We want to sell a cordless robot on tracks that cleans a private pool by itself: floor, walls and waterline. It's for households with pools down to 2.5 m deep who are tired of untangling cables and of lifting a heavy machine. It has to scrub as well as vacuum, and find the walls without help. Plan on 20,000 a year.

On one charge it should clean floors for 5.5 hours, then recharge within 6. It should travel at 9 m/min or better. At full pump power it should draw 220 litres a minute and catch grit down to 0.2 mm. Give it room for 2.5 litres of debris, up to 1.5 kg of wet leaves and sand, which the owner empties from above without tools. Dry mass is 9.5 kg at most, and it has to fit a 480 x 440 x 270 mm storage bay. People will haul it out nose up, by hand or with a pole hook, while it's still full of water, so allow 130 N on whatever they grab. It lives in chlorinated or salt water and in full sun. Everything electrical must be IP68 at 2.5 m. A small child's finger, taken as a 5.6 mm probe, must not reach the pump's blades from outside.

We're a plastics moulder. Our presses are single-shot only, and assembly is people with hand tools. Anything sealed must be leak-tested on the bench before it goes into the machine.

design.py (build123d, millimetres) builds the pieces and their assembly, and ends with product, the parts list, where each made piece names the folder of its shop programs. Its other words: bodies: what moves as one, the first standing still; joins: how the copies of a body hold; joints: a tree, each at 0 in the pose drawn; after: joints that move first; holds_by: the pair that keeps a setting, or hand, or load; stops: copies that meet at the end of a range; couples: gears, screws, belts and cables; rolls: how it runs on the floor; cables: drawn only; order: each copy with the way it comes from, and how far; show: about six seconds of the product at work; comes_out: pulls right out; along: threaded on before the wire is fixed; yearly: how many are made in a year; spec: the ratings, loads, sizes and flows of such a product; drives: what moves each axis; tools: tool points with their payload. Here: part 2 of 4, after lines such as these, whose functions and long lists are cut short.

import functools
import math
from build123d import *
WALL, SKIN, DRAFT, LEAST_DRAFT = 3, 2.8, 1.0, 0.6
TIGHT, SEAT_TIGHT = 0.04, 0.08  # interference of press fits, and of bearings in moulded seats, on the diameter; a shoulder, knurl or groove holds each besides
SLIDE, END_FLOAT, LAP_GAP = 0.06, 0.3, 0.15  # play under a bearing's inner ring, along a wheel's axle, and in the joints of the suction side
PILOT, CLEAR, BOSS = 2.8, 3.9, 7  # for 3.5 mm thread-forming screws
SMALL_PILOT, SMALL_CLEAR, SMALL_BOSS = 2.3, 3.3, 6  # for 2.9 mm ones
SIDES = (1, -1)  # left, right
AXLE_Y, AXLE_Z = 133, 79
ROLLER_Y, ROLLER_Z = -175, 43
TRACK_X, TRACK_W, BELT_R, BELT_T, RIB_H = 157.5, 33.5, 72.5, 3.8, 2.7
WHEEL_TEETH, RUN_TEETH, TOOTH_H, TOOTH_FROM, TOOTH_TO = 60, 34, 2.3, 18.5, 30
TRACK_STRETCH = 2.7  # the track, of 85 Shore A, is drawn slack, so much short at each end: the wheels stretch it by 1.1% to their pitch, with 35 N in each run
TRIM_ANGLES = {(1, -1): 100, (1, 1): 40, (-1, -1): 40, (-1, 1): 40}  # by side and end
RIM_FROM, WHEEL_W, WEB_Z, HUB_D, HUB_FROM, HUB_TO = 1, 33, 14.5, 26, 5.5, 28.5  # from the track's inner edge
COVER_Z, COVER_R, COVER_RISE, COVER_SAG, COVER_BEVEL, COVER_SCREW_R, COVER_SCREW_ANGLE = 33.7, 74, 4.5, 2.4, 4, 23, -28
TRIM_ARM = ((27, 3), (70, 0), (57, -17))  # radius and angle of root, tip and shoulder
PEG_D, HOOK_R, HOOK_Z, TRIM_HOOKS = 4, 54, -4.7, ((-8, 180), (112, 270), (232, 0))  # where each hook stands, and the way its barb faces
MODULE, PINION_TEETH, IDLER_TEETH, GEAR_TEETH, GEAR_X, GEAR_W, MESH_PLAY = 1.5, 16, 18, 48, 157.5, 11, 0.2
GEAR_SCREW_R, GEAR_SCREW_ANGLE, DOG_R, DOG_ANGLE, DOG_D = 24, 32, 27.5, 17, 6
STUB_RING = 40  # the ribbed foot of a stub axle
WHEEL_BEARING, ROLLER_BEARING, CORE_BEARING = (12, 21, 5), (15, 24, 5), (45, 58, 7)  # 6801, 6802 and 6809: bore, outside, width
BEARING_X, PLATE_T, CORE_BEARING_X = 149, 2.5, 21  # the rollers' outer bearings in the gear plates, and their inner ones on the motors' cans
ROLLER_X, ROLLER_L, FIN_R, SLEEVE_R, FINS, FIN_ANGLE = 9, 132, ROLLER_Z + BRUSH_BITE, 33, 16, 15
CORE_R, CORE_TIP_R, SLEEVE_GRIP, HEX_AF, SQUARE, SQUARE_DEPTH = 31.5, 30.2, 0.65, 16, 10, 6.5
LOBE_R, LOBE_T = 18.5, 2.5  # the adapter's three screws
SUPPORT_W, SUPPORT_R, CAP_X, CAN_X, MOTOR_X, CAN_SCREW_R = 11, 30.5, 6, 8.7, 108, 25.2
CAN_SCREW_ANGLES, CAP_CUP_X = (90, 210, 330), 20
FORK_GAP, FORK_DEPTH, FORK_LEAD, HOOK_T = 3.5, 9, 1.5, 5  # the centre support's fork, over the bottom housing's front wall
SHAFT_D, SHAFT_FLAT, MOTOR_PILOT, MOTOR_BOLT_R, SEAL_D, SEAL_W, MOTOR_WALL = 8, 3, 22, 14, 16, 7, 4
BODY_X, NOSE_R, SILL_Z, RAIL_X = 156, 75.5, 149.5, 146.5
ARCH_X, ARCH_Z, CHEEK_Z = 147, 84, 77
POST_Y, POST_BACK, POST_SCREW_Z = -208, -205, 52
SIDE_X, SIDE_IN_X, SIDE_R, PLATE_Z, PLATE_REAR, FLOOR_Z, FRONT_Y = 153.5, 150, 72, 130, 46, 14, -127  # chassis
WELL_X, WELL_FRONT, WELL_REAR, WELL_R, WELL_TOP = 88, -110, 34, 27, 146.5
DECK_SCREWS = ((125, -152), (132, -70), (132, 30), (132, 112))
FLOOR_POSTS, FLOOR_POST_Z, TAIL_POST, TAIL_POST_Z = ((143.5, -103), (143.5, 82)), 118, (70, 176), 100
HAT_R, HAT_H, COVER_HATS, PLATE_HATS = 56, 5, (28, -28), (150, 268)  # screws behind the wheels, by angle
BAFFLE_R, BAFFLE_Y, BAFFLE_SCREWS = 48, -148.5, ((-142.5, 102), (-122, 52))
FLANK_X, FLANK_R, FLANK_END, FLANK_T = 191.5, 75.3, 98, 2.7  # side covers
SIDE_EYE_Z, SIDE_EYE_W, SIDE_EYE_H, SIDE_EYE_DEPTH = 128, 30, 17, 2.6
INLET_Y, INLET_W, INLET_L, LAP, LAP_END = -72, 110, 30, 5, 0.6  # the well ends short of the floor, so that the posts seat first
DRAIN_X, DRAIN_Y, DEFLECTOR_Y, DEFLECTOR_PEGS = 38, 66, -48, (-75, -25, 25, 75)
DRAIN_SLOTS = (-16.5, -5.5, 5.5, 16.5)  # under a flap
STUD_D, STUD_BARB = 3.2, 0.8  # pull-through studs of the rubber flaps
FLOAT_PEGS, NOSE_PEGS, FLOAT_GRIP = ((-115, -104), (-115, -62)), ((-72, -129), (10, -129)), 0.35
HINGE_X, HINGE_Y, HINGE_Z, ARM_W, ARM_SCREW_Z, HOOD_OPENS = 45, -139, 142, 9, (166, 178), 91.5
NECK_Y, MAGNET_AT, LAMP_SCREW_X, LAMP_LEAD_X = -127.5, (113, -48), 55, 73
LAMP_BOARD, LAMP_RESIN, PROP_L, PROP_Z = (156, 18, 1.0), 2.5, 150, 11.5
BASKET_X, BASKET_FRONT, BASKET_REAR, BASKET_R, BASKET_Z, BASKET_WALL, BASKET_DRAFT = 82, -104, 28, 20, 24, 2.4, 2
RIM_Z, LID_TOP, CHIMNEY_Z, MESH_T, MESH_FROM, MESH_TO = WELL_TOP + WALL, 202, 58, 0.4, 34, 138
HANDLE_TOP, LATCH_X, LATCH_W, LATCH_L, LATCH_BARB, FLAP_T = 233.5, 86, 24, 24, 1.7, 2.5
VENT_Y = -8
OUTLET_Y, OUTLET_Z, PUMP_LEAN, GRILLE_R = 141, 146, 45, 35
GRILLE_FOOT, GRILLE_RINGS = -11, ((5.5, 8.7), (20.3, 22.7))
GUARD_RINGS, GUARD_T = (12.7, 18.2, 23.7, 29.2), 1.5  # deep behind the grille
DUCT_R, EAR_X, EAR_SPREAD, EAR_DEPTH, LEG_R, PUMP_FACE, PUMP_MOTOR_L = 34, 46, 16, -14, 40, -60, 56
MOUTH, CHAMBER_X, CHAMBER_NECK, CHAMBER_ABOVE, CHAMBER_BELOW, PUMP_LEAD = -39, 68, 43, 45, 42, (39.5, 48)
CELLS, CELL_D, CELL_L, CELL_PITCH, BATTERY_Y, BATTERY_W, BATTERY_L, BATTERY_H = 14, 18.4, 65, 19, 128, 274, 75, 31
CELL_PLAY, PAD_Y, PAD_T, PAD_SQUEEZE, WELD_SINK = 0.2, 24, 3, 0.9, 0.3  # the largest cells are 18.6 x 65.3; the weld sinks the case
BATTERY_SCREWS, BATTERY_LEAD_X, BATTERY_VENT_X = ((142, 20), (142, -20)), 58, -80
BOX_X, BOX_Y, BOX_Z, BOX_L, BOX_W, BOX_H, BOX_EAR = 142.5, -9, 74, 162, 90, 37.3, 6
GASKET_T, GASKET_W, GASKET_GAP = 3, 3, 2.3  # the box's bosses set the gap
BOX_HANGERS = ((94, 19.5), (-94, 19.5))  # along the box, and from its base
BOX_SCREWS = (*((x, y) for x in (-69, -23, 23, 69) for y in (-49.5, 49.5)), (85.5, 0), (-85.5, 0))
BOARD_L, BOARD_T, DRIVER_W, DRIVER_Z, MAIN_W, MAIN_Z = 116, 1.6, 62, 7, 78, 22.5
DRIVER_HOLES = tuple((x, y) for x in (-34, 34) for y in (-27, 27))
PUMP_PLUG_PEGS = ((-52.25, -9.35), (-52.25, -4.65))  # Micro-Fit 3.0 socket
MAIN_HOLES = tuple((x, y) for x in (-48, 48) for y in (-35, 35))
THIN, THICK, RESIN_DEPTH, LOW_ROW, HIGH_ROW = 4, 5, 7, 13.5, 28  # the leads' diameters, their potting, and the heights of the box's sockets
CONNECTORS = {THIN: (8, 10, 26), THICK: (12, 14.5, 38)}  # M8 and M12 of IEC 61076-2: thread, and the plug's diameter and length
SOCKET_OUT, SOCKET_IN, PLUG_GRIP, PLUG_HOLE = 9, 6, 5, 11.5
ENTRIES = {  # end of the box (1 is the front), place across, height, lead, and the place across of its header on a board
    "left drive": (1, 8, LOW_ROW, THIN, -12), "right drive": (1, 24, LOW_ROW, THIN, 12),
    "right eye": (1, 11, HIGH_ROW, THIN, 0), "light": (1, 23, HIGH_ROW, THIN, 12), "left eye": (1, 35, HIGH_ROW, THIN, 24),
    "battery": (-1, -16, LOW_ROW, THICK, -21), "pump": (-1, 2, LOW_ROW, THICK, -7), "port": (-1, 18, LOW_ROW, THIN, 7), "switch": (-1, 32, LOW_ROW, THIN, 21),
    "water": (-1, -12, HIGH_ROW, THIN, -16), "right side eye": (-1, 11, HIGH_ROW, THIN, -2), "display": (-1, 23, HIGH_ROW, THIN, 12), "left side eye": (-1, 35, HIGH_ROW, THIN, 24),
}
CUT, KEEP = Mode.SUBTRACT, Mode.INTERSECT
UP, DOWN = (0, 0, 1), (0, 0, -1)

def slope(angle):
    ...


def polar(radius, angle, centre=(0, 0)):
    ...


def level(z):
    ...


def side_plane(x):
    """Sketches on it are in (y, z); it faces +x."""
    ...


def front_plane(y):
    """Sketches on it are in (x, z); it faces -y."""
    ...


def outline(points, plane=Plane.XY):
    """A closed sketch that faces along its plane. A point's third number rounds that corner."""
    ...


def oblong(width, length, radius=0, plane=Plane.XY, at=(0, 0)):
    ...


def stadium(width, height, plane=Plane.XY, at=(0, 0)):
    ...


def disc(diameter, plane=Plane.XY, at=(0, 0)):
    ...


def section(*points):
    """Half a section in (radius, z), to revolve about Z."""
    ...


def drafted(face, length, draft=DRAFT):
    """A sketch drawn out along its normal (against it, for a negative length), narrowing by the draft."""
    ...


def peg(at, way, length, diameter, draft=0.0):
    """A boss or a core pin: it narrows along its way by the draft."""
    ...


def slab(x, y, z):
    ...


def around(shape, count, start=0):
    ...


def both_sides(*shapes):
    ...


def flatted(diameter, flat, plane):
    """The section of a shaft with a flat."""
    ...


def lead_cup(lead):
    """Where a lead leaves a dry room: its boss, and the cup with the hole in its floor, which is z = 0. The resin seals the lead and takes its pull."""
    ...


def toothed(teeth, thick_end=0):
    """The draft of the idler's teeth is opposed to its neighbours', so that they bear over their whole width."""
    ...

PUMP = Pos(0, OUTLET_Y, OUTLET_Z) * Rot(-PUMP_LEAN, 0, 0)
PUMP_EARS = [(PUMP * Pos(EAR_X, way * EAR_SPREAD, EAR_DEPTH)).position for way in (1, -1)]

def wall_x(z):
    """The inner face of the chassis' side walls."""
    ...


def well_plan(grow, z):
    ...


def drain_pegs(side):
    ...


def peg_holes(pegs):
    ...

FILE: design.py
def make_float():
    """Closed-cell foam in the right pocket: it balances the air in the control box, and helps to bear the drives.."""
    with BuildPart() as foam:
        add(drafted(oblong(40, 78, 6, level(PLATE_Z), (-115, -83)), -90))
        fillet(foam.faces().sort_by(Axis.Z)[0].edges(), 3)
        add([*peg_holes(FLOAT_PEGS), drafted(oblong(16, 10, 3, level(PLATE_Z), (-DECK_SCREWS[1][0] - 3, DECK_SCREWS[1][1])), -4)], mode=CUT)
    return foam.part


def nose_block():
    return drafted(oblong(156, 30, 4, level(PLATE_Z), (-16, -129)), -46)


def make_nose_float():
    """Closed-cell foam between baffle and well: it bears the drives, so that the nose rises easily at a wall. The hinge arms swing in its notches.."""
    with BuildPart() as foam:
        add(nose_block())
        add([drafted(oblong(ARM_W + 5, 40, 0, level(PLATE_Z), (side * HINGE_X, -129)), -16) for side in SIDES], mode=CUT)
        add(peg_holes(NOSE_PEGS), mode=CUT)
    return foam.part


def make_side_float():
    """Closed-cell foam, wedged between a side cover's arches: it leaves the robot light enough to climb. z runs outward from the chassis' wall.."""
    depth, arch = 29, FLANK_R + FLANK_T - (FLANK_X - SIDE_X) * slope(LEAST_DRAFT) - FLOAT_GRIP
    with BuildPart() as foam:
        add(drafted(oblong(140, 110, 6, at=(0, 10)), depth))
        add([peg((end * AXLE_Y, 0, 0), UP, depth, 2 * arch, -LEAST_DRAFT) for end in SIDES], mode=CUT)
        add(drafted(oblong(32, 40, 4, level(depth), (0, SIDE_EYE_Z - AXLE_Z + 10)), -depth), mode=CUT)
    return foam.part


# ---------------------------------------------------------------- wheels and tracks (z runs outward from the track's inner edge)
def make_wheel():
    """Its rim stands back from the track's inner edge, and so passes the side cover's lugs while the track pulls on the axle."""
    rim, web_top, rib_top = BELT_R, WEB_Z + WALL, HUB_TO - 4
    _, seat, width = WHEEL_BEARING
    seat = (seat - SEAT_TIGHT) / 2
    with BuildPart() as wheel:
        revolve(section((HUB_D / 2 - 0.2, HUB_FROM), (HUB_D / 2, WEB_Z), (rim - 3, WEB_Z), (rim - 2.8, RIM_FROM), (rim - 0.2, RIM_FROM), (rim, web_top), (rim - 0.2, WHEEL_W),
                        (rim - 4.3, WHEEL_W), (rim - 4.5, web_top), (HUB_D / 2, web_top), (HUB_D / 2 - 0.15, HUB_TO), (seat + 0.4, HUB_TO), (seat, HUB_TO - 0.4),
                        (seat, HUB_TO - width), (seat - 1, HUB_TO - width), (seat - 1.1, web_top), (seat - 1, HUB_FROM + width), (seat, HUB_FROM + width),
                        (seat, HUB_FROM + 0.4), (seat + 0.4, HUB_FROM)), Axis.Z)
        groove = outline([(rim - TOOTH_H - 0.3, -1.35), (rim + 1, -2.6), (rim + 1, 2.6), (rim - TOOTH_H - 0.3, 1.35)], level(WHEEL_W))
        add(around(drafted(groove, TOOTH_FROM - 0.5 - WHEEL_W, LEAST_DRAFT), WHEEL_TEETH), mode=CUT)
        add(drafted(disc(72, level(web_top)), rib_top - web_top).cut(drafted(disc(68.4, level(rib_top)), web_top - rib_top)))
        add(around(drafted(outline([(12, -0.9), (rim - 3.5, -0.9), (rim - 3.5, 0.9), (12, 0.9)], level(web_top)), rib_top - web_top), 6, 2))
        add(around(drafted(outline([(12, -0.9), (35, -0.9), (35, 0.9), (12, 0.9)], level(web_top)), rib_top - web_top), 6, 32))
        window = outline([(*polar(41, -17), 4), (*polar(65, -21), 5), (*polar(65, 21), 5), (*polar(41, 17), 4)], level(WEB_Z))
        extrude(around(window, 6, 32), WALL, mode=CUT)
        for radius, angle in ((COVER_SCREW_R, COVER_SCREW_ANGLE), (GEAR_SCREW_R, GEAR_SCREW_ANGLE)):
            add(around(peg((radius, 0, web_top), UP, HUB_TO - web_top, SMALL_BOSS + 0.4, DRAFT), 3, angle))
        add(around(peg((COVER_SCREW_R, 0, HUB_TO), DOWN, HUB_TO - web_top, SMALL_PILOT, LEAST_DRAFT), 3, COVER_SCREW_ANGLE), mode=CUT)
        add(around(peg((GEAR_SCREW_R, 0, WEB_Z), UP, HUB_TO - web_top, SMALL_PILOT, LEAST_DRAFT), 3, GEAR_SCREW_ANGLE), mode=CUT)
        add(around(peg((DOG_R, 0, WEB_Z), UP, WALL, DOG_D + 0.4), 3, DOG_ANGLE), mode=CUT)
    return wheel.part


def dome(lift=0.0):
    """All that lies under the wheel cover's face, lifted by so much."""
    reach, sag = 80, COVER_SAG
    crown = Edge.make_three_point_arc((0, COVER_RISE + lift), (reach / 2, COVER_RISE + lift - sag / 4), (reach, COVER_RISE + lift - sag))
    face = Face(Wire([crown, *Wire.make_polygon([crown @ 1, (reach, -40), (0, -40), crown @ 0], close=False).edges()]))
    return Solid.revolve(Plane.XZ * face, 360, Axis.Z)


def hook_places():
    return [Pos(*polar(HOOK_R, angle)) * Rot(0, 0, facing) for angle, facing in TRIM_HOOKS]


def make_wheel_cover():
    """Its bevelled rim stands over the wheel's, and keeps the track on."""
    foot = HUB_TO - COVER_Z
    with BuildPart() as cover:
        revolve(section((0, 0), (COVER_R, 0), (COVER_R, 1), (COVER_R - 3 * COVER_BEVEL, 5.8), (0, 5.8)), Axis.Z)
        add(dome(), mode=KEEP)
        add(dome(-2.5), mode=CUT)
        revolve(section((HUB_D / 2 + 0.2, foot - 3), (HUB_D / 2 + 1.8, foot - 3), (HUB_D / 2 + 2, 3), (HUB_D / 2 + 0.05, 3)), Axis.Z)
        add(around(peg((COVER_SCREW_R, 0, 3), DOWN, 3 - foot, 9.8, DRAFT), 3, COVER_SCREW_ANGLE))
        add([place * drafted(oblong(5.6, 8.8, 1.5, level(1.5), (-1, 0)), HOOK_Z - 1.5) for place in hook_places()])
        add(around(peg((COVER_SCREW_R, 0, 6), DOWN, 4 - foot, 6.4, DRAFT), 3, COVER_SCREW_ANGLE), mode=CUT)
        add(around(peg((COVER_SCREW_R, 0, foot), UP, 3, SMALL_CLEAR), 3, COVER_SCREW_ANGLE), mode=CUT)
        add([peg((0, 0, 0), UP, 6, PEG_D + 0.1), *(place * drafted(oblong(2.3, 5.5, 0, level(4), (-1.05, 0)), HOOK_Z - 4.5, LEAST_DRAFT) for place in hook_places())], mode=CUT)
    return cover.part


def make_trim():
    """A peg centres it; three hooks snap through the wheel cover, and let go when it is prised off."""
    star = lambda size, turn, z: outline([polar(r * size, a + turn - 120 * k) for k in range(3) for r, a in TRIM_ARM], level(z))
    blade = outline([(0, 4.1), (0, HOOK_Z), (0.55, HOOK_Z - 0.45), (0.55, HOOK_Z - 0.9), (-0.3, HOOK_Z - 2.4), (-1.1, HOOK_Z - 2.4), (-1.4, 4.1)], front_plane(3))
    hook = Solid.extrude(blade, (0, -6, 0)) & drafted(oblong(9, 5.1, 0, level(4.1)), -12, LEAST_DRAFT)
    with BuildPart() as trim:
        loft([star(1.02, 0, 1.2), star(0.93, 0, 8)], ruled=True)
        add(dome(1.7), mode=KEEP)
        add(Solid.make_loft([star(0.55, -10, 5).outer_wire(), star(0.48, -10, 8.5).outer_wire()], ruled=True) & dome(2.3))
        add(dome(0.02), mode=CUT)
        add([peg((0, 0, 5), DOWN, 3.4, PEG_D, DRAFT), *(place * hook for place in hook_places())])
    return trim.part


TRACK_TEETH, SLACK_Y = WHEEL_TEETH + 2 * RUN_TEETH, AXLE_Y - TRACK_STRETCH


def along_belt(k):
    """The place of the slack track's tooth k, with x pointing outward. The teeth are evenly spaced along the middle of its thickness."""
    arc = math.pi * (BELT_R + BELT_T / 2)
    half = arc + 2 * SLACK_Y
    pitch = 2 * half / TRACK_TEETH
    lap, at = divmod(arc / 2 + pitch * (k + TRIM_ANGLES[1, 1] * WHEEL_TEETH / 360 % 1), half)
    turn = Rot(0, 0, 180 * lap)
    if at < arc:
        return turn * Pos(-SLACK_Y, 0) * Rot(0, 0, 90 + 180 * at / arc) * Pos(BELT_R, 0)
    return turn * Pos(at - arc - SLACK_Y, -BELT_R) * Rot(0, 0, -90)


def make_track():
    loop = lambda r: stadium(2 * (SLACK_Y + r), 2 * r)
    rib = outline([(BELT_T - 0.5, -2.6), (BELT_T + RIB_H, -0.8), (BELT_T + RIB_H, 0.8), (BELT_T - 0.5, 2.6)])
    tooth = outline([(0.5, -1.95), (0.5, 1.95), (-TOOTH_H, 1), (-TOOTH_H, -1)], level(TOOTH_FROM))
    with BuildPart() as track:
        extrude(loop(BELT_R + BELT_T), TRACK_W)
        extrude(loop(BELT_R), TRACK_W, mode=CUT)
        extrude([along_belt(k) * rib for k in range(0, TRACK_TEETH, 2)], TRACK_W)
        extrude([along_belt(k) * tooth for k in range(TRACK_TEETH)], TOOTH_TO - TOOTH_FROM)
    return track.part


# ---------------------------------------------------------------- gears (z runs outward from their inner faces)
def idler_centre():
    """In (y, z): it meshes with the roller's pinion and with the front wheel's gear."""
    to_wheel, to_roller = (MODULE * (IDLER_TEETH + teeth) / 2 + MESH_PLAY for teeth in (GEAR_TEETH, PINION_TEETH))
    dy, dz = ROLLER_Y + AXLE_Y, ROLLER_Z - AXLE_Z
    apart = math.hypot(dy, dz)
    swing = math.acos((to_wheel ** 2 + apart ** 2 - to_roller ** 2) / (2 * to_wheel * apart))
    return polar(to_wheel, math.degrees(math.atan2(dz, dy) - swing), (-AXLE_Y, AXLE_Z))


def make_wheel_gear():
    """The wheel's hub centres it, and three dogs in the wheel's web take the torque of a stall."""
    top, inside = TRACK_X + WEB_Z - GEAR_X, MODULE * GEAR_TEETH / 2 - 5
    with BuildPart() as gear:
        add(toothed(GEAR_TEETH))
        add(peg((0, 0, GEAR_W), UP, top - GEAR_W, 2 * inside + 5, DRAFT))
        add(peg((0, 0, 0), UP, top - WALL, 2 * inside, DRAFT), mode=CUT)
        add(around(peg((DOG_R, 0, top), UP, WALL - 0.2, DOG_D), 3, DOG_ANGLE))
        add([*around(peg((DOG_R, 0, top - WALL), UP, WALL + 1, 2.8, DRAFT), 3, DOG_ANGLE), peg((0, 0, 0), UP, top, HUB_D + 0.2), *around(peg((GEAR_SCREW_R, 0, 0), UP, top, SMALL_CLEAR), 3, GEAR_SCREW_ANGLE)], mode=CUT)
    return gear.part


def make_idler():
    with BuildPart() as idler:
        add(toothed(IDLER_TEETH, GEAR_W))
        revolve(section((3.14, 0), (3.08, GEAR_W / 2), (3.14, GEAR_W), (0, GEAR_W), (0, 0)), Axis.Z, mode=CUT)
        revolve(section((5.6, GEAR_W), (5.8, WALL), (8.8, WALL), (9, GEAR_W)), Axis.Z, mode=CUT)
    return idler.part


def make_pinion():
    foot = BEARING_X + ROLLER_BEARING[2] - GEAR_X
    with BuildPart() as pinion:
        add(toothed(PINION_TEETH))
        add(peg((0, 0, 0), DOWN, -foot, 17.6, DRAFT))
        add(drafted(oblong(SQUARE + 0.06, SQUARE + 0.06, 1, level(foot)), SQUARE_DEPTH - foot, LEAST_DRAFT), mode=CUT)
        add([peg((0, 0, GEAR_W), DOWN, 2, 13.5, DRAFT), peg((0, 0, 0), UP, GEAR_W, CLEAR)], mode=CUT)
    return pinion.part


def make_idler_pin():
    """Cold headed; the knurled end is pressed into the gear plate."""
    with BuildPart() as pin:
        revolve(section((0, -10), (2.6, -10), (3, -9.5), (3, GEAR_W + 0.3), (5, GEAR_W + 0.3), (5, GEAR_W + 1.8), (4.5, GEAR_W + 2.3), (0, GEAR_W + 2.3)), Axis.Z)
    return pin.part


def hat_spot(angle, end=-1):
    """In (y, z): a screw behind the front (-1) or rear wheel."""
    y, z = polar(HAT_R, angle, (-AXLE_Y, AXLE_Z))
    return -end * y, z


def hats(spots, play=0.0):
    """Cups that go over the chassis' outer bosses: what is added, and what is cut."""
    cups = [peg((SIDE_X, y, z), (1, 0, 0), HAT_H + 2, BOSS + 5 + play, 2) for y, z in spots]
    return cups, [hole for y, z in spots for hole in (peg((SIDE_X, y, z), (1, 0, 0), HAT_H, BOSS + 0.5 + play, DRAFT), peg((SIDE_X, y, z), (1, 0, 0), 9, CLEAR + play))]


def make_gear_plate():
    """Left: it carries the roller's outer bearing and the idler, and closes the nose's cheek. Its two cups locate it."""
    axle, roller, idler = (-AXLE_Y, AXLE_Z), (ROLLER_Y, ROLLER_Z), idler_centre()
    _, seat, width = ROLLER_BEARING
    cups, holes = hats([hat_spot(a) for a in PLATE_HATS])
    cheek = outline([axle, (-215, AXLE_Z), (-215, 30), (-186, 30)], side_plane(BODY_X))
    with BuildPart() as plate:
        extrude(outline([(-106, 102, 8), (*polar(66, 140, axle), 6), (-204, 92), (-204, 50), (-180, 26), (-150, 14), (-127, 14, 6), (-106, 66, 8)], side_plane(SIDE_X)), PLATE_T)
        extrude(disc(2 * NOSE_R - 6, side_plane(SIDE_X), axle), PLATE_T, mode=KEEP)
        band = peg((BODY_X, *axle), (-1, 0, 0), BODY_X - ARCH_X, 2 * NOSE_R, LEAST_DRAFT).cut(peg((ARCH_X, *axle), (1, 0, 0), SIDE_X - ARCH_X, 2 * NOSE_R - 5, LEAST_DRAFT))
        add(band & Solid.extrude(cheek, (-10, 0, 0)) & slab((0, 200), (-220, 0), (0, CHEEK_Z - 0.3)))
        add([peg((BODY_X, *roller), (-1, 0, 0), PLATE_T, 42), peg((SIDE_X, *roller), (-1, 0, 0), SIDE_X - BEARING_X, seat + 6, DRAFT), *cups])
        add([peg((BODY_X, *idler), (1, 0, 0), GEAR_X - BODY_X - 0.2, 11.5, DRAFT), peg((SIDE_X, *idler), (-1, 0, 0), 6, 11.5, DRAFT)])
        add([peg((BEARING_X, *roller), (1, 0, 0), width, seat - SEAT_TIGHT), peg((BODY_X, *roller), (-1, 0, 0), 12, seat - 3), peg((GEAR_X, *idler), (-1, 0, 0), 15, 6 - TIGHT)], mode=CUT)
        add([peg((BODY_X, *axle), (-1, 0, 0), PLATE_T, STUB_RING + 1), *holes, *(peg((BODY_X, y, z), (-1, 0, 0), PLATE_T, 8) for y, z in BAFFLE_SCREWS)], mode=CUT)
    return plate.part


def make_right_gear_plate():
    return mirror(make_gear_plate(), Plane.YZ)


# ---------------------------------------------------------------- rollers and the drives inside them (z runs outward from the robot's middle)
def core_keys(grow=0.0):
    """Four ridges in the sleeve, which lie in grooves of the core."""
    ends = [oblong(4, 3 + 2 * grow + extra, 0, level(z), (r + 0.8 - grow, 0)).outer_wire() for z, r, extra in ((ROLLER_X, CORE_R, 0), (ROLLER_X + ROLLER_L, CORE_TIP_R, 2.4))]
    return around(Solid.make_loft(ends, ruled=True), 4)


def make_brush_sleeve():
    fin = outline([(SLEEVE_R - 0.8, -1.4), (FIN_R, -0.5), (FIN_R, 0.5), (SLEEVE_R - 0.8, 1.4)], level(ROLLER_X))
    end = ROLLER_X + ROLLER_L
    with BuildPart() as sleeve:
        revolve(section((CORE_R - SLEEVE_GRIP, ROLLER_X), (SLEEVE_R, ROLLER_X), (SLEEVE_R, end), (CORE_TIP_R - SLEEVE_GRIP, end)), Axis.Z)
        extrude(around(fin, FINS, FIN_ANGLE), ROLLER_L)
        add([key & peg((0, 0, 0), UP, end, 2 * SLEEVE_R - 1) for key in core_keys()])
    return sleeve.part


def hexagon(across, plane):
    return outline([polar(across / math.sqrt(3), 60 * k) for k in range(6)], plane)


def make_roller_core():
    """With the adapter screwed on, it is the drive's shaft, in a bearing at each end. Air and sand leave through the holes in its end."""
    _, seat, width = CORE_BEARING
    end, seat, shoulder = ROLLER_X + ROLLER_L, (seat - SEAT_TIGHT) / 2, CORE_BEARING_X + width
    with BuildPart() as core:
        revolve(section((0, end), (CORE_TIP_R - 0.8, end), (CORE_TIP_R, end - 0.8), (CORE_R, ROLLER_X), (seat + 0.7, ROLLER_X), (seat + 0.3, CORE_BEARING_X), (seat, CORE_BEARING_X + 1.5), (seat, shoulder),
                        (seat - 0.7, shoulder), (CORE_TIP_R - WALL - 0.1, end - WALL), (11.6, end - WALL), (11.4, end - 9), (0, end - 9)), Axis.Z)
        add([*around(drafted(oblong(17.5, 1.6, 0, level(end - WALL), (19.5, 0)), -6), 3), *around(peg((LOBE_R, 0, end - WALL), DOWN, 6.5, SMALL_BOSS + 0.4, DRAFT), 3)])
        add([drafted(hexagon(HEX_AF + 0.15, level(end)), -9, LEAST_DRAFT), *around(peg((LOBE_R, 0, end), DOWN, 10, SMALL_PILOT, LEAST_DRAFT), 3)], mode=CUT)
        add([*around(peg((21.5, 0, end), DOWN, WALL, 10), 3, 60), *core_keys(0.1)], mode=CUT)
    return core.part


def shaft_hole(mouth, end, beyond=0):
    """For a motor's flatted shaft, which it fits closely at its end; cored further by so much."""
    grow = 0.01 + (end - mouth) * slope(LEAST_DRAFT)
    return drafted(flatted(SHAFT_D + 2 * grow, SHAFT_FLAT + grow, level(mouth)), end - mouth + beyond, LEAST_DRAFT)

def make_adapter():
    """Joins the motor's shaft, the roller and the pinion; its journal is that of a 6802 bearing, which the pinion clamps and the skirt shields from sand."""
    bore, _, width = ROLLER_BEARING
    end, start, neck = ROLLER_X + ROLLER_L, MOTOR_X + MOTOR_WALL + SEAL_W + 1, BEARING_X + width - 0.1
    with BuildPart() as adapter:
        revolve(section((0, start), (7.5, start), (7.7, end - 9), (0, end - 9)), Axis.Z)
        add(drafted(hexagon(HEX_AF, level(end)), -9, LEAST_DRAFT))
        revolve(section((0, end), (14, end), (14, end + WALL), (13.9, BEARING_X - 0.5), (12.4, BEARING_X - 0.5), (12.3, end + WALL), (8.5, end + WALL), (8.4, BEARING_X), ((bore - SLIDE) / 2, BEARING_X),
                        ((bore - SLIDE) / 2, neck - 0.4), (bore / 2 - 0.4, neck), (0, neck)), Axis.Z)
        extrude(around(stadium(20, 10, level(end), (LOBE_R - 5.5, 0)), 3), LOBE_T)
        add(drafted(oblong(SQUARE, SQUARE, 1.2, level(neck)), GEAR_X + SQUARE_DEPTH - 0.1 - neck, LEAST_DRAFT))
        add(around(peg((LOBE_R, 0, end), UP, LOBE_T, SMALL_CLEAR), 3), mode=CUT)
        add([shaft_hole(start, MOTOR_X + 27, 16), peg((0, 0, GEAR_X + GEAR_W), DOWN, 15, PILOT, LEAST_DRAFT)], mode=CUT)
    return adapter.part


def motor_seat(z):
    """In a wall on a motor's face at z: the boss of the shaft's lip seal, and the holes for spigot, seal and four M3 screws."""
    holes = [peg((0, 0, z), UP, 2, MOTOR_PILOT + 0.1), peg((0, 0, z), UP, MOTOR_WALL, SHAFT_D + 3), peg((0, 0, z + MOTOR_WALL), UP, SEAL_W, SEAL_D - TIGHT),
             *around(peg((MOTOR_BOLT_R, 0, z), UP, MOTOR_WALL, 3.2), 4, 45)]
    return peg((0, 0, z + MOTOR_WALL), UP, SEAL_W, SEAL_D + 5, DRAFT), holes


def ring_groove(bore, z, way):
    """For an O-ring of 2 mm cord, squeezed by 22%."""
    return section((bore / 2 - 0.25, z), (bore / 2 + 2.45, z), (bore / 2 + 2.45, z + way * 1.55), (bore / 2 - 0.25, z + way * 1.55))


def make_motor_can():
    """It carries the 6809 bearing of the roller's inner end, against six ribs; its flange shields that from leaves and hair."""
    bore, _, width = CORE_BEARING
    top, flange, journal, seat_end = MOTOR_X + MOTOR_WALL, CORE_R - WALL - 0.3, (bore - SLIDE) / 2, CORE_BEARING_X + width
    boss, holes = motor_seat(MOTOR_X)
    with BuildPart() as can:
        revolve(section((19.3, CAN_X), (flange, CAN_X), (flange - 0.05, CAN_X + 4.2), (journal + 0.1, CAN_X + 4.2), (journal, CORE_BEARING_X), (journal, seat_end), (21.6, seat_end + 3),
                        (20.7, top - 1), (19.7, top), (0, top), (0, MOTOR_X), (18.2, MOTOR_X)), Axis.Z)
        add(around(drafted(oblong(3, 2.4, 0, level(CAN_X + 4.2), (journal, 0)), CORE_BEARING_X - CAN_X - 4.2), 6))
        add([boss, *(drafted(stadium(8, SMALL_BOSS, level(CAN_X + 4.2), (CAN_SCREW_R - 1, 0)), 6.5).rotate(Axis.Z, a) for a in CAN_SCREW_ANGLES)])
        add([*holes, *(peg((*polar(CAN_SCREW_R, a), CAN_X), UP, 9, SMALL_PILOT, LEAST_DRAFT) for a in CAN_SCREW_ANGLES)], mode=CUT)
        revolve(ring_groove(41, CAN_X, 1), Axis.Z, mode=CUT)
    return can.part


def make_motor_cap():
    """Two prongs key it into the centre support; the lead is potted in its cup."""
    _, holes = lead_cup(THIN)
    mouth = CAP_CUP_X - RESIN_DEPTH
    with BuildPart() as cap:
        revolve(section((8.2, CAP_X), (SUPPORT_R, CAP_X), (SUPPORT_R, CAN_X), (19.2, CAN_X), (19.1, CAN_X + 3), (17.2, CAN_X + 3), (17.1, CAN_X), (10.6, CAN_X),
                        (10.4, mouth + 2.5), (7.4, mouth + 2.5), (7.2, CAP_CUP_X + 2), (0, CAP_CUP_X + 2), (0, mouth), (8, mouth)), Axis.Z)
        add([Pos(0, 0, CAP_CUP_X) * Rot(180, 0, 0) * hole for hole in holes], mode=CUT)
        add(around(drafted(oblong(18, 3, 0.5, level(CAP_X), (0, 10.5)), 0.3 - CAP_X, LEAST_DRAFT), 2))
        add([peg((*polar(CAN_SCREW_R, a), CAP_X), UP, 3, SMALL_CLEAR) for a in CAN_SCREW_ANGLES], mode=CUT)
    return cap.part


def make_centre_support():
    """Between the rollers. The motors' leads are laid into a groove in each side of its tail, whose fork straddles the bottom housing's front wall:
    the heel passes a knock on to it, and the hook keeps the tail on it while it bears the motors' torque."""
    roller, half = (ROLLER_Y, ROLLER_Z), SUPPORT_W / 2
    seat, hook = ROLLER_Z - 8, FRONT_Y + FORK_GAP
    tip = seat - FORK_DEPTH
    fork = [(FRONT_Y - 16, seat + 1), (FRONT_Y - 3, tip), (FRONT_Y - FORK_LEAD, tip), (FRONT_Y, tip + 2), (FRONT_Y, seat), (hook, seat), (hook, tip + 2), (hook + FORK_LEAD, tip),
            (hook + HOOK_T, tip), (hook + HOOK_T, seat), (FRONT_Y, ROLLER_Z + 7)]
    with BuildPart() as support:
        add(peg((0, *roller), (1, 0, 0), half, 2 * SUPPORT_R, DRAFT))
        add(peg((half, *roller), (-1, 0, 0), half - WALL / 2, 2 * SUPPORT_R - 4.2, DRAFT), mode=CUT)
        add(drafted(oblong(23, 29, 3, side_plane(0), roller), half))
        add(drafted(outline([(ROLLER_Y, ROLLER_Z - 8), (FRONT_Y + 3, ROLLER_Z - 8), (FRONT_Y + 3, ROLLER_Z + 8), (ROLLER_Y, ROLLER_Z + 8)], side_plane(0)), half))
        add(drafted(outline(fork, side_plane(0)), WALL / 2))
        add(peg((0, POST_BACK, POST_SCREW_Z), (0, 1, 0), 14, BOSS + 0.4) & slab((0, half), (-220, 0), (0, 99)))
        add(slab((0, half), (-220, POST_BACK), (0, 99)), mode=CUT)
        extrude(oblong(18.1, 24.1, 0, side_plane(0), roller), half, mode=CUT)
        grooves = [oblong(120, THIN + 0.4, 0, side_plane(half), (ROLLER_Y + 60, ROLLER_Z)), *(oblong(35, 2.4, 1, side_plane(half), (ROLLER_Y + 29.5, ROLLER_Z + way * 5)) for way in SIDES)]
        add([drafted(groove, -THIN - 0.3) for groove in grooves], mode=CUT)
        mirror(about=Plane.YZ)
        add(peg((0, POST_BACK, POST_SCREW_Z), (0, 1, 0), 12, PILOT, LEAST_DRAFT), mode=CUT)
    return support.part


# ---------------------------------------------------------------- basket
BASKET_Y = (BASKET_FRONT + BASKET_REAR) / 2


def basket_plan(grow, z, radius=BASKET_R):
    """The basket's outline at a height, moved out by so much."""
    grow -= max(RIM_Z - z, 0) * slope(BASKET_DRAFT)
    return oblong(2 * (BASKET_X + grow), BASKET_REAR - BASKET_FRONT + 2 * grow, radius + grow, level(z), (0, BASKET_Y))


def basket_body(grow=0.0, low=BASKET_Z, high=RIM_Z):
    return drafted(basket_plan(grow, high), low - high, BASKET_DRAFT)


def flap_pegs():
    return [(x, INLET_Y - INLET_L / 2 - 4.5) for x in (-40, 0, 40)]


def make_mesh():
    """A woven sleeve of 180 micron; it is welded to the basket's inside, round each pane."""
    with BuildPart() as mesh:
        add(basket_body(-BASKET_WALL, MESH_FROM - 4, MESH_TO + 4))
        add(basket_body(-BASKET_WALL - MESH_T), mode=CUT)
    return mesh.part


def make_basket():
    floor, height, middle = BASKET_Z + BASKET_WALL, MESH_TO - MESH_FROM, (MESH_FROM + MESH_TO) / 2
    wall = basket_body(1).cut(basket_body(-BASKET_WALL - MESH_T))
    panes = [drafted(oblong(36, height, 3, front_plane(BASKET_Y + way * 72), (x, middle)), way * 16, 2) for x in (-41, 0, 41) for way in SIDES]
    panes += [drafted(oblong(41, height, 3, side_plane(way * 88), (BASKET_Y + y, middle)), -way * 16, 2) for y in (-23, 23) for way in SIDES]
    with BuildPart() as basket:
        add([basket_body(), drafted(basket_plan(WELL_X - BASKET_X + 2.3, RIM_Z, 22), -WALL)])
        add(drafted(well_plan(-0.3, WELL_TOP), -6).cut(drafted(well_plan(-1.9, WELL_TOP - 6), 6), drafted(oblong(200, LATCH_W + 4, 0, level(WELL_TOP - 6), (0, BASKET_Y)), 6)))
        chimney = drafted(oblong(INLET_W + 6, INLET_L + 6, 8, level(floor), (0, INLET_Y)), CHIMNEY_Z - floor)
        posts = [drafted(oblong(4, 5, 1.4, level(floor), (x, y + 0.5)), CHIMNEY_Z - floor, LEAST_DRAFT) for x, y in flap_pegs()]
        add(basket_body(-BASKET_WALL, floor).cut(chimney, *posts), mode=CUT)
        barbed = Solid.revolve(section((0, 0), (1.5, 0), (1.5, FLAP_T + 0.05), (1.74, FLAP_T + 0.3), (1.74, FLAP_T + 0.8), (1.1, FLAP_T + 2.3), (0, FLAP_T + 2.3)), 360, Axis.Z)
        add([Pos(x, y + 0.2, CHIMNEY_Z) * barbed for x, y in flap_pegs()])
        add(drafted(oblong(INLET_W + 2, INLET_L + 2, 6, level(BASKET_Z), (0, INLET_Y)), CHIMNEY_Z - BASKET_Z), mode=CUT)
        add([pane & wall for pane in panes], mode=CUT)
        extrude([oblong(3.9, LATCH_W + 0.6, 0, level(RIM_Z), (side * (LATCH_X - 1.95), BASKET_Y)) for side in SIDES], -WALL, mode=CUT)
    return basket.part


def make_basket_lid():
    """Two latches catch under the basket's rim, and let go when they are pinched. The shut hood holds the handle down. The slots in its top, under a flap, let the air out."""
    inset, lip, catch = -BASKET_WALL - 0.3, RIM_Z - 4, RIM_Z - WALL - 0.2
    x, root = LATCH_X - 0.1, catch + LATCH_L
    pad = BASKET_X + inset + 0.05
    latch = outline([(pad - 1.5, RIM_Z), (pad, RIM_Z), (pad + 0.35, root, 1), (x - 2.2, root, 1), (x - 1.8, catch - 5), (x - 0.3, catch - 5), (LATCH_X + LATCH_BARB, catch - 1), (LATCH_X + LATCH_BARB, catch), (x, catch),
                     (x, root + 2.6, 2), (pad - 2.5, root + 2.6)], front_plane(BASKET_Y + LATCH_W))
    latch = Solid.extrude(latch, (0, -2 * LATCH_W, 0)) & drafted(oblong(200, LATCH_W, 0, level(catch - 5), (0, BASKET_Y)), 40, LEAST_DRAFT)
    with BuildPart() as lid:
        add(drafted(basket_plan(inset, RIM_Z), LID_TOP - RIM_Z, 3))
        fillet(lid.faces().sort_by(Axis.Z)[-1].edges(), 8)
        add([drafted(basket_plan(2.4, RIM_Z), 2), drafted(basket_plan(inset, RIM_Z), lip - RIM_Z, 3)])
        extrude([oblong(6, LATCH_W + 2, 0, level(RIM_Z), (side * (pad + 3), BASKET_Y)) for side in SIDES], 2, mode=CUT)
        add(both_sides(latch))
        with BuildPart(mode=CUT) as room:
            add(drafted(basket_plan(inset - BASKET_WALL + 0.2, RIM_Z).translate((0, 0, lip - RIM_Z)), LID_TOP - BASKET_WALL - lip, 3))
            fillet(room.faces().sort_by(Axis.Z)[-1].edges(), 6)
        studs = [(x - DRAIN_X, y - DRAIN_Y + VENT_Y) for x, y in drain_pegs(1)]
        extrude([disc(7, level(LID_TOP), at) for at in studs], -WALL)
        extrude([*(disc(STUD_D + 0.2, level(LID_TOP), at) for at in studs), *(oblong(6, 20, 2, level(LID_TOP), (x, VENT_Y + 1)) for x in DRAIN_SLOTS)], -WALL, mode=CUT)
        extrude(outline([(-52, LID_TOP), (52, LID_TOP), (43, HANDLE_TOP, 8), (-43, HANDLE_TOP, 8)], front_plane(BASKET_Y)), 2, both=True)
        extrude(outline([(-43, LID_TOP + 1.5, 3), (43, LID_TOP + 1.5, 3), (37, HANDLE_TOP - 9, 5), (-37, HANDLE_TOP - 9, 5)], front_plane(BASKET_Y)), 3, both=True, mode=CUT)
    return lid.part


def make_inlet_flap():
    """The stream lifts it off the inlet; at rest it keeps the debris in."""
    with BuildPart() as flap:
        extrude(outline([(-INLET_W / 2 - 3, 19, 6), (-INLET_W / 2 - 3, -17, 2), (-47, -24.2), (47, -24.2), (INLET_W / 2 + 3, -17, 2), (INLET_W / 2 + 3, 19, 6)]), FLAP_T)
        extrude([disc(2.5, at=(x, y + 0.2 - INLET_Y)) for x, y in flap_pegs()], FLAP_T, mode=CUT)
    return flap.part


# ---------------------------------------------------------------- pump (z runs along its axis, out through the grille)
def make_grille():
    """Its feet lie under the top shell."""
    with BuildPart() as grille:
        for inner, outer in GRILLE_RINGS:
            revolve(section((inner, -3), (outer, -3), (outer - 0.1, 0), (inner + 0.1, 0)), Axis.Z)
        revolve(section((DUCT_R - 1.2, GRILLE_FOOT), (GRILLE_R + 0.2, GRILLE_FOOT), (GRILLE_R + 0.2, GRILLE_FOOT + 2.4), (GRILLE_R, -1), (GRILLE_R - 1, 0), (DUCT_R - 2.4, 0), (DUCT_R - 2.4, -3)), Axis.Z)
        feet = around(stadium(14, 7, level(GRILLE_FOOT), (LEG_R - 3.5, 0)), 4, 45)
        add([Solid.extrude(foot, (0, 0, 2.4)).cut(peg((0, 0, 0), DOWN, 20, 2 * DUCT_R)) for foot in feet])
        add(around(peg((LEG_R, 0, GRILLE_FOOT), UP, 2.4, SMALL_CLEAR), 4, 45), mode=CUT)
        extrude(around(oblong(DUCT_R - 9, 2, 0, level(-3), ((DUCT_R + 6) / 2, 0)), 5, -90), 3)
    return grille.part


def make_flow_guide():
    """The duct round the impeller, with vanes, the motor's legs, and ears that lie level under the top shell.
    Its rings leave gaps under 5.6, which keep a child's finger from the blades.."""
    cover, outer = PUMP_FACE + MOTOR_WALL, DUCT_R + WALL
    ears = [(side * p.X, p.Y, p.Z) for p in PUMP_EARS for side in SIDES]
    to_pump = PUMP.inverse()
    with BuildPart() as guide:
        revolve(section((DUCT_R, GRILLE_FOOT), (outer + 0.2, GRILLE_FOOT), (outer + 0.3, EAR_DEPTH), (outer, MOUTH), (DUCT_R + 0.2, MOUTH), (DUCT_R - 0.1, EAR_DEPTH)), Axis.Z)
        vane = [drafted(oblong(reach - 7, 2, 0, level(EAR_DEPTH), ((reach + 7) / 2, 0)), top - EAR_DEPTH, 2) for reach, top in ((DUCT_R + 1, GRILLE_FOOT), (DUCT_R - 2, -7))]
        add([solid for part in vane for solid in around(part, 5, -90)])
        add(around(peg((LEG_R, 0, EAR_DEPTH), UP, GRILLE_FOOT - EAR_DEPTH, 8, DRAFT), 4, 45))
        revolve(section((5.6, EAR_DEPTH), (8, EAR_DEPTH), (7.6, -7), (5.8, -7)), Axis.Z)
        for radius in GUARD_RINGS:
            revolve(section((radius - GUARD_T / 2, EAR_DEPTH), (radius + GUARD_T / 2, EAR_DEPTH), (radius + GUARD_T / 2 - 0.1, GRILLE_FOOT + 1), (radius - GUARD_T / 2 + 0.1, GRILLE_FOOT + 1)), Axis.Z)
        add(around(peg((LEG_R, 0, EAR_DEPTH), DOWN, EAR_DEPTH - cover, 8, LEAST_DRAFT), 4, 45))
        add(around(drafted(oblong(4, 3.4, 0, level(EAR_DEPTH), (outer + 1, 0)), MOUTH - EAR_DEPTH, LEAST_DRAFT), 4, 45))
        clear = [peg((0, 0, MOUTH), UP, 50, 2 * outer - 2), peg((0, 0, GRILLE_FOOT), UP, 9, 2 * outer + 0.8)]
        add([(to_pump * slab((math.copysign(25, x), x + math.copysign(5.5, x)), (y - 7, y + 7), (z - 1.5, z + 1.5))).cut(*clear) for x, y, z in ears])
        extrude([oblong(CLEAR, 5.2, 1, level(-25), (side * EAR_X, way * EAR_SPREAD)) for side in SIDES for way in SIDES], 20, mode=CUT)
        add([*around(peg((LEG_R, 0, cover), UP, 26, PILOT, LEAST_DRAFT), 4, 45), *around(peg((LEG_R, 0, GRILLE_FOOT), DOWN, 17, SMALL_PILOT, LEAST_DRAFT), 4, 45)], mode=CUT)
    return guide.part


BATTERY_FRONT, BATTERY_TOP = BATTERY_Y - BATTERY_L / 2, FLOOR_Z + WALL + BATTERY_H


def upright(half, height):
    """A prism on the floor, from one half of its plan."""
    return Solid.extrude(outline([*half, *[(-x, y) for x, y in half[::-1]]]), (0, 0, height))


def chamber_body(wall=0.0):
    """The pump chamber's outer shape; with a wall, the room in it."""
    step = BATTERY_FRONT - LAP_GAP
    plan = [(x - wall, y - wall) for x, y in ((CHAMBER_X + 2, 25), (CHAMBER_X, step), (CHAMBER_NECK, step), (CHAMBER_NECK - 1.5, 160))]
    corner = lambda y, z: tuple((PUMP * Pos(0, y, z)).position)[1:]
    eaves = PLATE_Z - 0.3 - 1.15 * wall
    profile = [(20, eaves - 15), (PLATE_REAR, eaves), corner(wall - CHAMBER_ABOVE, MOUTH - wall), corner(CHAMBER_BELOW - wall, MOUTH - wall), corner(CHAMBER_BELOW + 1.3 - wall, -105), (110, 0), (20, 0)]
    return PUMP.inverse() * (upright(plan, 200) & Solid.extrude(outline(profile, side_plane(-80)), (160, 0, 0)))


def chamber_edges():
    """What its walls end against: floor, battery, well and the pump's lead."""
    _, y, z = (PUMP.inverse() * Pos(0, *PUMP_LEAD)).position
    notch = Solid.extrude(outline([(y - 2.9, z - 15), (y - 2.6, z + 2.6, 2.3), (y + 2.6, z + 2.6, 2.3), (y + 2.9, z - 15)], side_plane(CHAMBER_X - 8)), (15, 0, 0))
    battery = upright([(CHAMBER_NECK + 0.4, BATTERY_FRONT - 10), (CHAMBER_NECK + 0.1, BATTERY_FRONT), (CHAMBER_NECK + 0.1, 170)], BATTERY_TOP + LAP_GAP)
    return [notch, *(PUMP.inverse() * solid for solid in (slab((-80, 80), (0, 170), (-9, FLOOR_Z + WALL + LAP_GAP)), battery, drafted(well_plan(WALL - 0.1 + LAP_GAP, PLATE_Z), -PLATE_Z, LEAST_DRAFT)))]


def leg_ways():
    return around(drafted(stadium(15.7, 7.7, level(MOUTH), (LEG_R - 4, 0)), PUMP_FACE + MOTOR_WALL - MOUTH, LEAST_DRAFT), 4, 45)


def make_pump_chamber():
    """Joins the well's slots to the duct's mouth, so that the pump draws through the basket. Floor and battery close it below.
    Its four half sleeves lie between the flow guide and the pump's front cover.."""
    under = MOUTH - WALL
    sleeve = peg((LEG_R, 0, under), DOWN, under - PUMP_FACE - MOTOR_WALL, 11.6, DRAFT) & drafted(oblong(8, 14, 0, level(under), (LEG_R + 3, 0)), -20)
    with BuildPart() as chamber:
        add(chamber_body())
        add([chamber_body(WALL), *chamber_edges()], mode=CUT)
        add(around(sleeve, 4, 45))
        revolve(section((0, MOUTH), (DUCT_R + 0.2, MOUTH), (DUCT_R + 0.5, MOUTH - 1.5), (DUCT_R + 1.6, under), (0, under)), Axis.Z, mode=CUT)
        add(leg_ways(), mode=CUT)
    return chamber.part


def blade_height(angle):
    """A left-hand blade of 48 mm pitch: it throws the water outward when the impeller turns anticlockwise, seen through the grille."""
    return -31 - 48 * angle / 360


def blade_section(angle, reach=DUCT_R - 0.9):
    z = blade_height(angle)
    return outline([(6, z - 1.8), (reach, z - 0.7), (reach, z + 0.7), (6, z + 1.8)], Plane.XZ).rotate(Axis.Z, angle)


def make_impeller():
    foot, seat = PUMP_FACE + MOTOR_WALL + SEAL_W + 2, PUMP_FACE + 30
    with BuildPart() as impeller:
        revolve(section((0, foot), (7.4, foot), (7.7, -31), (7.4, -21), (0, -21)), Axis.Z)
        add(around(Solid.make_loft([blade_section(a).outer_wire() for a in range(-45, 46, 15)]), 3))
        add(shaft_hole(foot, seat), mode=CUT)
        add([peg((0, 0, seat), UP, 3, 3.2), peg((0, 0, -21), DOWN, -21 - seat - 3, 7.6, DRAFT)], mode=CUT)
    return impeller.part


def pump_flange(z):
    """Four ears, for the screws into the flow guide's legs."""
    return [disc(58, level(z)), *around(stadium(24, 11, level(z), (LEG_R - 6.5, 0)), 4, 45)]


def make_pump_front_cover():
    boss, holes = motor_seat(PUMP_FACE)
    with BuildPart() as cover:
        add([boss, *(drafted(face, MOTOR_WALL) for face in pump_flange(PUMP_FACE))])
        add([*holes, *around(peg((LEG_R, 0, PUMP_FACE), UP, MOTOR_WALL, CLEAR), 4, 45)], mode=CUT)
    return cover.part


PUMP_END = PUMP_FACE - PUMP_MOTOR_L - 7
PUMP_CUP = Pos(0, 0, PUMP_END + 1.5) * Rot(180, 0, 0)


def make_pump_rear_cover():
    boss, holes = lead_cup(THICK)
    with BuildPart() as cover:
        add([drafted(face, -3.5) for face in pump_flange(PUMP_FACE)])
        revolve(section((0, PUMP_FACE), (24.2, PUMP_FACE), (23.6, PUMP_END + 2), (21.6, PUMP_END), (0, PUMP_END)), Axis.Z)
        add(PUMP_CUP * boss)
        revolve(section((0, PUMP_FACE), (21.8, PUMP_FACE), (21.2, PUMP_END + WALL), (0, PUMP_END + WALL)), Axis.Z, mode=CUT)
        add([PUMP_CUP * hole for hole in holes], mode=CUT)
        revolve(ring_groove(48, PUMP_FACE, -1), Axis.Z, mode=CUT)
        add(around(peg((LEG_R, 0, PUMP_FACE), DOWN, 4, CLEAR), 4, 45), mode=CUT)
    return cover.part


# ---------------------------------------------------------------- battery (it stands on z = 0)
CELL_XS = [(k - (CELLS - 1) / 2) * CELL_PITCH for k in range(CELLS)]
CELL_Z = WALL + 0.8 + CELL_D / 2
PAD_Z = CELL_Z + CELL_D / 2 - PAD_SQUEEZE
BATTERY_CUP = Pos(BATTERY_LEAD_X, 0, BATTERY_H - 1.5)


def make_battery_base():
    """The ridge round its rim is the weld's energy director; the lip inside it centres the case."""
    rim = lambda inset, z: oblong(BATTERY_W - 2 * inset, BATTERY_L - 2 * inset, 4 - inset, level(z))
    with BuildPart() as base:
        extrude([rim(0, 0), *(stadium(16, BOSS + 1, at=(side * (x - 4), y)) for x, y in BATTERY_SCREWS for side in SIDES)], WALL)
        add([peg((side * x, y, WALL), UP, 10, BOSS + 0.3, DRAFT) for x, y in BATTERY_SCREWS for side in SIDES])
        add(drafted(rim(0.9, WALL), WELD_SINK, 30).cut(drafted(rim(1.35, WALL + WELD_SINK), -WELD_SINK, 30)))
        add(drafted(oblong(BATTERY_W - 5.1, BATTERY_L - 5.1, 1.6, level(WALL)), 3))
        extrude(oblong(2 * CELL_XS[-1] + CELL_D, CELL_L + 4 * CELL_PLAY, 0, level(WALL)), 3, mode=CUT)
        add([drafted(oblong(BATTERY_W - 6, 2.2, 0, level(WALL), (0, way * 20)), 6) for way in SIDES])
        add([peg((x, -30, CELL_Z + CELL_PLAY / 2), (0, 1, 0), 60, CELL_D + CELL_PLAY) for x in CELL_XS], mode=CUT)
        add([peg((side * x, y, 0), UP, WALL + 10, PILOT, LEAST_DRAFT) for x, y in BATTERY_SCREWS for side in SIDES], mode=CUT)
    return base.part


def make_battery_case():
    """It stands on the base's ridge, as before the weld. Its ribs press two foam pads on the cells; a valve in its roof lets a failing cell's gas out."""
    rim, roof = WALL + WELD_SINK, BATTERY_H - WALL
    boss, holes = lead_cup(THICK)
    with BuildPart() as case:
        add(drafted(oblong(BATTERY_W, BATTERY_L, 4, level(rim)), BATTERY_H - rim, LEAST_DRAFT))
        add([BATTERY_CUP * boss, peg((BATTERY_VENT_X, 0, BATTERY_H), UP, 1, 19, DRAFT)])
        ribs = [drafted(oblong(BATTERY_W, 2, 0, level(roof), (0, way * PAD_Y)), PAD_Z + PAD_T - roof) for way in SIDES]
        add(drafted(oblong(BATTERY_W - 4.8, BATTERY_L - 4.8, 1.6, level(rim)), roof - rim, LEAST_DRAFT).cut(*ribs), mode=CUT)
        add([*(BATTERY_CUP * hole for hole in holes), peg((BATTERY_VENT_X, 0, roof), UP, WALL + 1, 12.3)], mode=CUT)
    return case.part


def make_cell_pad():
    with BuildPart() as pad:
        extrude(oblong(2 * CELL_XS[-1] + 12, 8, 1), PAD_T)
    return pad.part


def cell_strip(cells):
    with BuildPart() as strip:
        extrude(oblong((cells - 1) * CELL_PITCH + 10, 10, 2), 0.2)
    return strip.part


def make_long_strip():
    return cell_strip(4)


def make_end_strip():
    return cell_strip(2)


# ---------------------------------------------------------------- control box (z runs inward from its base; x points to the nose)
BOX = Plane((BOX_X, BOX_Y, BOX_Z), x_dir=(0, -1, 0), z_dir=(-1, 0, 0)).location


def box_ears(z, depth, grow=0.0):
    """One at each screw of the lid; they narrow outward."""
    r = (BOSS + 0.3 + grow) / 2
    ear = peg((0, 0, z), UP if depth > 0 else DOWN, abs(depth), 2 * r, DRAFT).fuse(drafted(outline([(-6.4, -r - 0.6), (0, 0.05 - r), (0, r - 0.05), (-6.4, r + 0.6)], level(z)), depth))
    return [ear.rotate(Axis.Z, math.copysign(90, y) if y else 180 * (x < 0)).translate((x, y, 0)) for x, y in BOX_SCREWS]


def make_control_box():
    """It hangs under the chassis' plate on two forked lugs, with its feet against the side wall. Each lead has a sealed socket in one of its ends."""
    feet = [(x, y, BOX_X - wall_x(BOX_Z + y) + 0.1) for x, y in DRIVER_HOLES]
    (x, z), y = BOX_HANGERS[0], FLOOR_POST_Z - BOX_Z - WALL / 2
    lug = drafted(oblong(WALL, 12, 0, side_plane(BOX_L / 2 - 6), (y, z)), x + 11 - BOX_L / 2, LEAST_DRAFT)
    lug = lug.cut(peg((x, y - 3, z), (0, 1, 0), 6, CLEAR), drafted(oblong(6, CLEAR + 0.1, 0, side_plane(x + 5), (y, z)), -5))
    with BuildPart() as box:
        add(drafted(oblong(BOX_L, BOX_W, 4.5, level(BOX_H)), -BOX_H))
        add([drafted(oblong(BOX_L + 2, BOX_W + 2, 5.5, level(BOX_H)), -3), *box_ears(BOX_H, -BOX_EAR)])
        add([peg((x, y, BOX_H), UP, GASKET_GAP, BOSS - 0.6) for x, y in BOX_SCREWS])
        add([*(peg((x, y, 0), DOWN, -z, SMALL_BOSS + 0.6, DRAFT) for x, y, z in feet), *both_sides(lug)])
        posts = [peg((x, y, WALL), UP, top - WALL, SMALL_BOSS + 0.6, DRAFT) for top, holes in ((DRIVER_Z, DRIVER_HOLES), (MAIN_Z, MAIN_HOLES)) for x, y in holes]
        add(box_room().cut(*posts), mode=CUT)
        add([*(peg((x, y, BOX_H + GASKET_GAP), DOWN, GASKET_GAP + BOX_EAR, PILOT, LEAST_DRAFT) for x, y in BOX_SCREWS), *(peg((x, y, z), UP, -z - 3.6, SMALL_PILOT, LEAST_DRAFT) for x, y, z in feet),
             *(peg((x, y, DRIVER_Z), DOWN, 8.8, SMALL_PILOT, LEAST_DRAFT) for x, y in DRIVER_HOLES), *(peg((x, y, MAIN_Z), DOWN, 18, SMALL_PILOT, LEAST_DRAFT) for x, y in MAIN_HOLES),
             *(peg((end * (BOX_L / 2 + 1), y, z), (-end, 0, 0), 7, CONNECTORS[d][0] + 0.3) for end, y, z, d, _ in ENTRIES.values())], mode=CUT)
    return box.part


def box_room():
    return drafted(oblong(BOX_L - 2 * WALL, BOX_W - 2 * WALL, 1.5, level(BOX_H)), WALL - BOX_H)


def make_box_lid():
    """Its z = 0 lies on the box's bosses."""
    with BuildPart() as lid:
        extrude(oblong(BOX_L + 2, BOX_W + 2, 5.5), 3)
        add(box_ears(0, 3, 1))
        add(drafted(oblong(BOX_L - 6.6, BOX_W - 6.6, 2.2), -4).cut(drafted(oblong(BOX_L - 10.2, BOX_W - 10.2, 1, level(-4)), 4)))
        add([*(drafted(oblong(1.8, BOX_W - 2, 0, level(3), (x, 0)), 4) for x, y in BOX_SCREWS if y > 0), drafted(oblong(BOX_L - 2, 1.8, 0, level(3)), 4)])
        add([peg((x, y, 0), UP, 3, CLEAR) for x, y in BOX_SCREWS], mode=CUT)
    return lid.part


def make_box_gasket():
    """Of 40 Shore A: soft and narrow, so that the lid keeps it squeezed between the screws. The box's bosses locate it."""
    with BuildPart() as gasket:
        extrude(oblong(BOX_L + 2, BOX_W + 2, 5.5), GASKET_T)
        extrude(oblong(BOX_L + 2 - 2 * GASKET_W, BOX_W + 2 - 2 * GASKET_W, 5.5 - GASKET_W), GASKET_T, mode=CUT)
    return gasket.part


def bare_board(length, width, thickness, holes, pegs=()):
    with BuildPart() as board:
        extrude(oblong(length, width, 2), thickness)
        extrude([*(disc(3.2, at=at) for at in holes), *(disc(3, at=at) for at in pegs)], thickness, mode=CUT)
    return board.part


def make_driver_board():
    return bare_board(BOARD_L, DRIVER_W, BOARD_T, DRIVER_HOLES, PUMP_PLUG_PEGS)


def make_main_board():
    return bare_board(BOARD_L, MAIN_W, BOARD_T, MAIN_HOLES)


def make_light_board():
    return bare_board(*LAMP_BOARD, [(side * LAMP_SCREW_X, 0) for side in SIDES])


# ---------------------------------------------------------------- bought parts
def screw(d, length, head, high, tip):
    """A pan head with a cross recess."""
    with BuildPart() as part:
        revolve(section((0, -length), (d / 2 - tip / 2, -length), (d / 2, tip - length), (d / 2, 0), (head / 2, 0), (head / 2, high / 2), (0.33 * head, high), (0, high)), Axis.Z)
        extrude(around(oblong(0.5 * head, 0.12 * head, 0, level(high)), 4)[:2], -high / 2, mode=CUT)
    return part.part


def tapping_screw(d, length):
    return screw(d, length, round(1.89 * d, 1), round(0.83 * d, 1), 0.8 * d)


def ring(bore, outside, width):
    with BuildPart() as part:
        revolve(section((bore / 2, 0), (outside / 2, 0), (outside / 2, width), (bore / 2, width)), Axis.Z)
    return part.part


def bearing_rings(bore, outside, width):
    split = bore + (outside - bore) / 3
    return ring(bore, split - 0.1, width), ring(split, outside, width)


def rod(diameter, length):
    with BuildPart() as part:
        revolve(section((0, 0), (diameter / 2 - 0.3, 0), (diameter / 2, 0.3), (diameter / 2, length - 0.3), (diameter / 2 - 0.3, length), (0, length)), Axis.Z)
    return part.part


def o_ring(bore):
    with BuildPart() as part:
        Torus(bore / 2 + 1, 1)
    return part.part


def motor_case(diameter, length, step=None):
    """Its face is z = 0, with a 22 mm spigot and four M3 holes on a 28 mm circle."""
    groove = [(diameter / 2, -step - 1), (diameter / 2 - 0.5, -step - 1), (diameter / 2 - 0.5, -step), (diameter / 2, -step)] if step else []
    with BuildPart() as case:
        revolve(section((0, -length), (diameter / 2 - 1, -length), (diameter / 2, 1 - length), *groove, (diameter / 2, 0), (MOTOR_PILOT / 2, 0), (MOTOR_PILOT / 2, 1.9),
                        (SHAFT_D / 2 + 0.03, 1.9), (SHAFT_D / 2 + 0.03, -20), (0, -20)), Axis.Z)
        add(around(peg((MOTOR_BOLT_R, 0, 0), DOWN, 7, 3), 4, 45), mode=CUT)
    return case.part


def motor_shaft(length, tapped=0):
    with BuildPart() as shaft:
        revolve(section((0, -19.9), (SHAFT_D / 2, -19.9), (SHAFT_D / 2, length - 0.4), (SHAFT_D / 2 - 0.4, length), (0, length)), Axis.Z)
        add([slab((SHAFT_FLAT, 5), (-5, 5), (MOTOR_WALL + SEAL_W + 0.6, length)), *([peg((0, 0, length), DOWN, tapped, 3)] if tapped else [])], mode=CUT)
    return shaft.part


def cell():
    with BuildPart() as part:
        revolve(section((0, 0), (8.8, 0), (CELL_D / 2, 0.5), (CELL_D / 2, CELL_L - 1.7), (8.8, CELL_L - 1.2), (3.3, CELL_L - 1.2), (3.3, CELL_L), (0, CELL_L)), Axis.Z)
    return part.part


def potted_module(width, length, height, contacts=()):
    """Contacts on its back feel whether it stands in water."""
    with BuildPart() as part:
        extrude(oblong(width, length, 1.5), height)
        if contacts:
            add([peg((x, 0, height), UP, 2.5, 2) for x in contacts])
    return part.part

def panel_part(thread, flange, high, depth, pins=(), recess=0.0):
    """A sealed switch, socket or probe: its flange bears on z = 0, its thread goes through the wall, and its back is potted round its lead."""
    with BuildPart() as part:
        revolve(section((0, -depth), (thread / 2 - 1, -depth), (thread / 2 - 1, -10), (thread / 2, -10), (thread / 2, 0), (flange / 2, 0), (flange / 2, high - 0.6), (flange / 2 - 0.6, high), (0, high)), Axis.Z)
        if recess:
            extrude(flatted(thread - 4, thread / 2 - 3.2, level(high)), -recess, mode=CUT)
        if pins:
            add([peg((0, y, high - recess), UP, 1.5 + 0.6 * recess, 2) for y in pins])
    return part.part


def panel_nut(thread):
    with BuildPart() as nut:
        extrude(hexagon(thread + (3 if thread > 8 else 2), Plane.XY), 3)
        extrude(disc(thread), 3, mode=CUT)
    return nut.part


def relief_valve():
    """Its head bears on z = 0, on an O-ring."""
    with BuildPart() as valve:
        revolve(section((0, -7.5), (6, -7.5), (6, 0), (8.5, 0), (8.5, 5), (7.5, 6), (0, 6)), Axis.Z)
    return valve.part


def socket(lead):
    """It goes through the box's wall from inside, and seals there on an O-ring; z = 0 is the wall's outer face. A key in its mouth lets one plug in, one way."""
    r = CONNECTORS[lead][0] / 2
    with BuildPart() as part:
        revolve(section((0, -WALL - SOCKET_IN), (r, -WALL - SOCKET_IN), (r + 1.4, -WALL - 3), (r + 1.4, -WALL), (r, -WALL), (r, SOCKET_OUT - 0.4), (r - 0.4, SOCKET_OUT), (0, SOCKET_OUT)), Axis.Z)
        extrude(flatted(2 * r - 2.2, r - 2, level(SOCKET_OUT)), -PLUG_GRIP, mode=CUT)
    return part.part
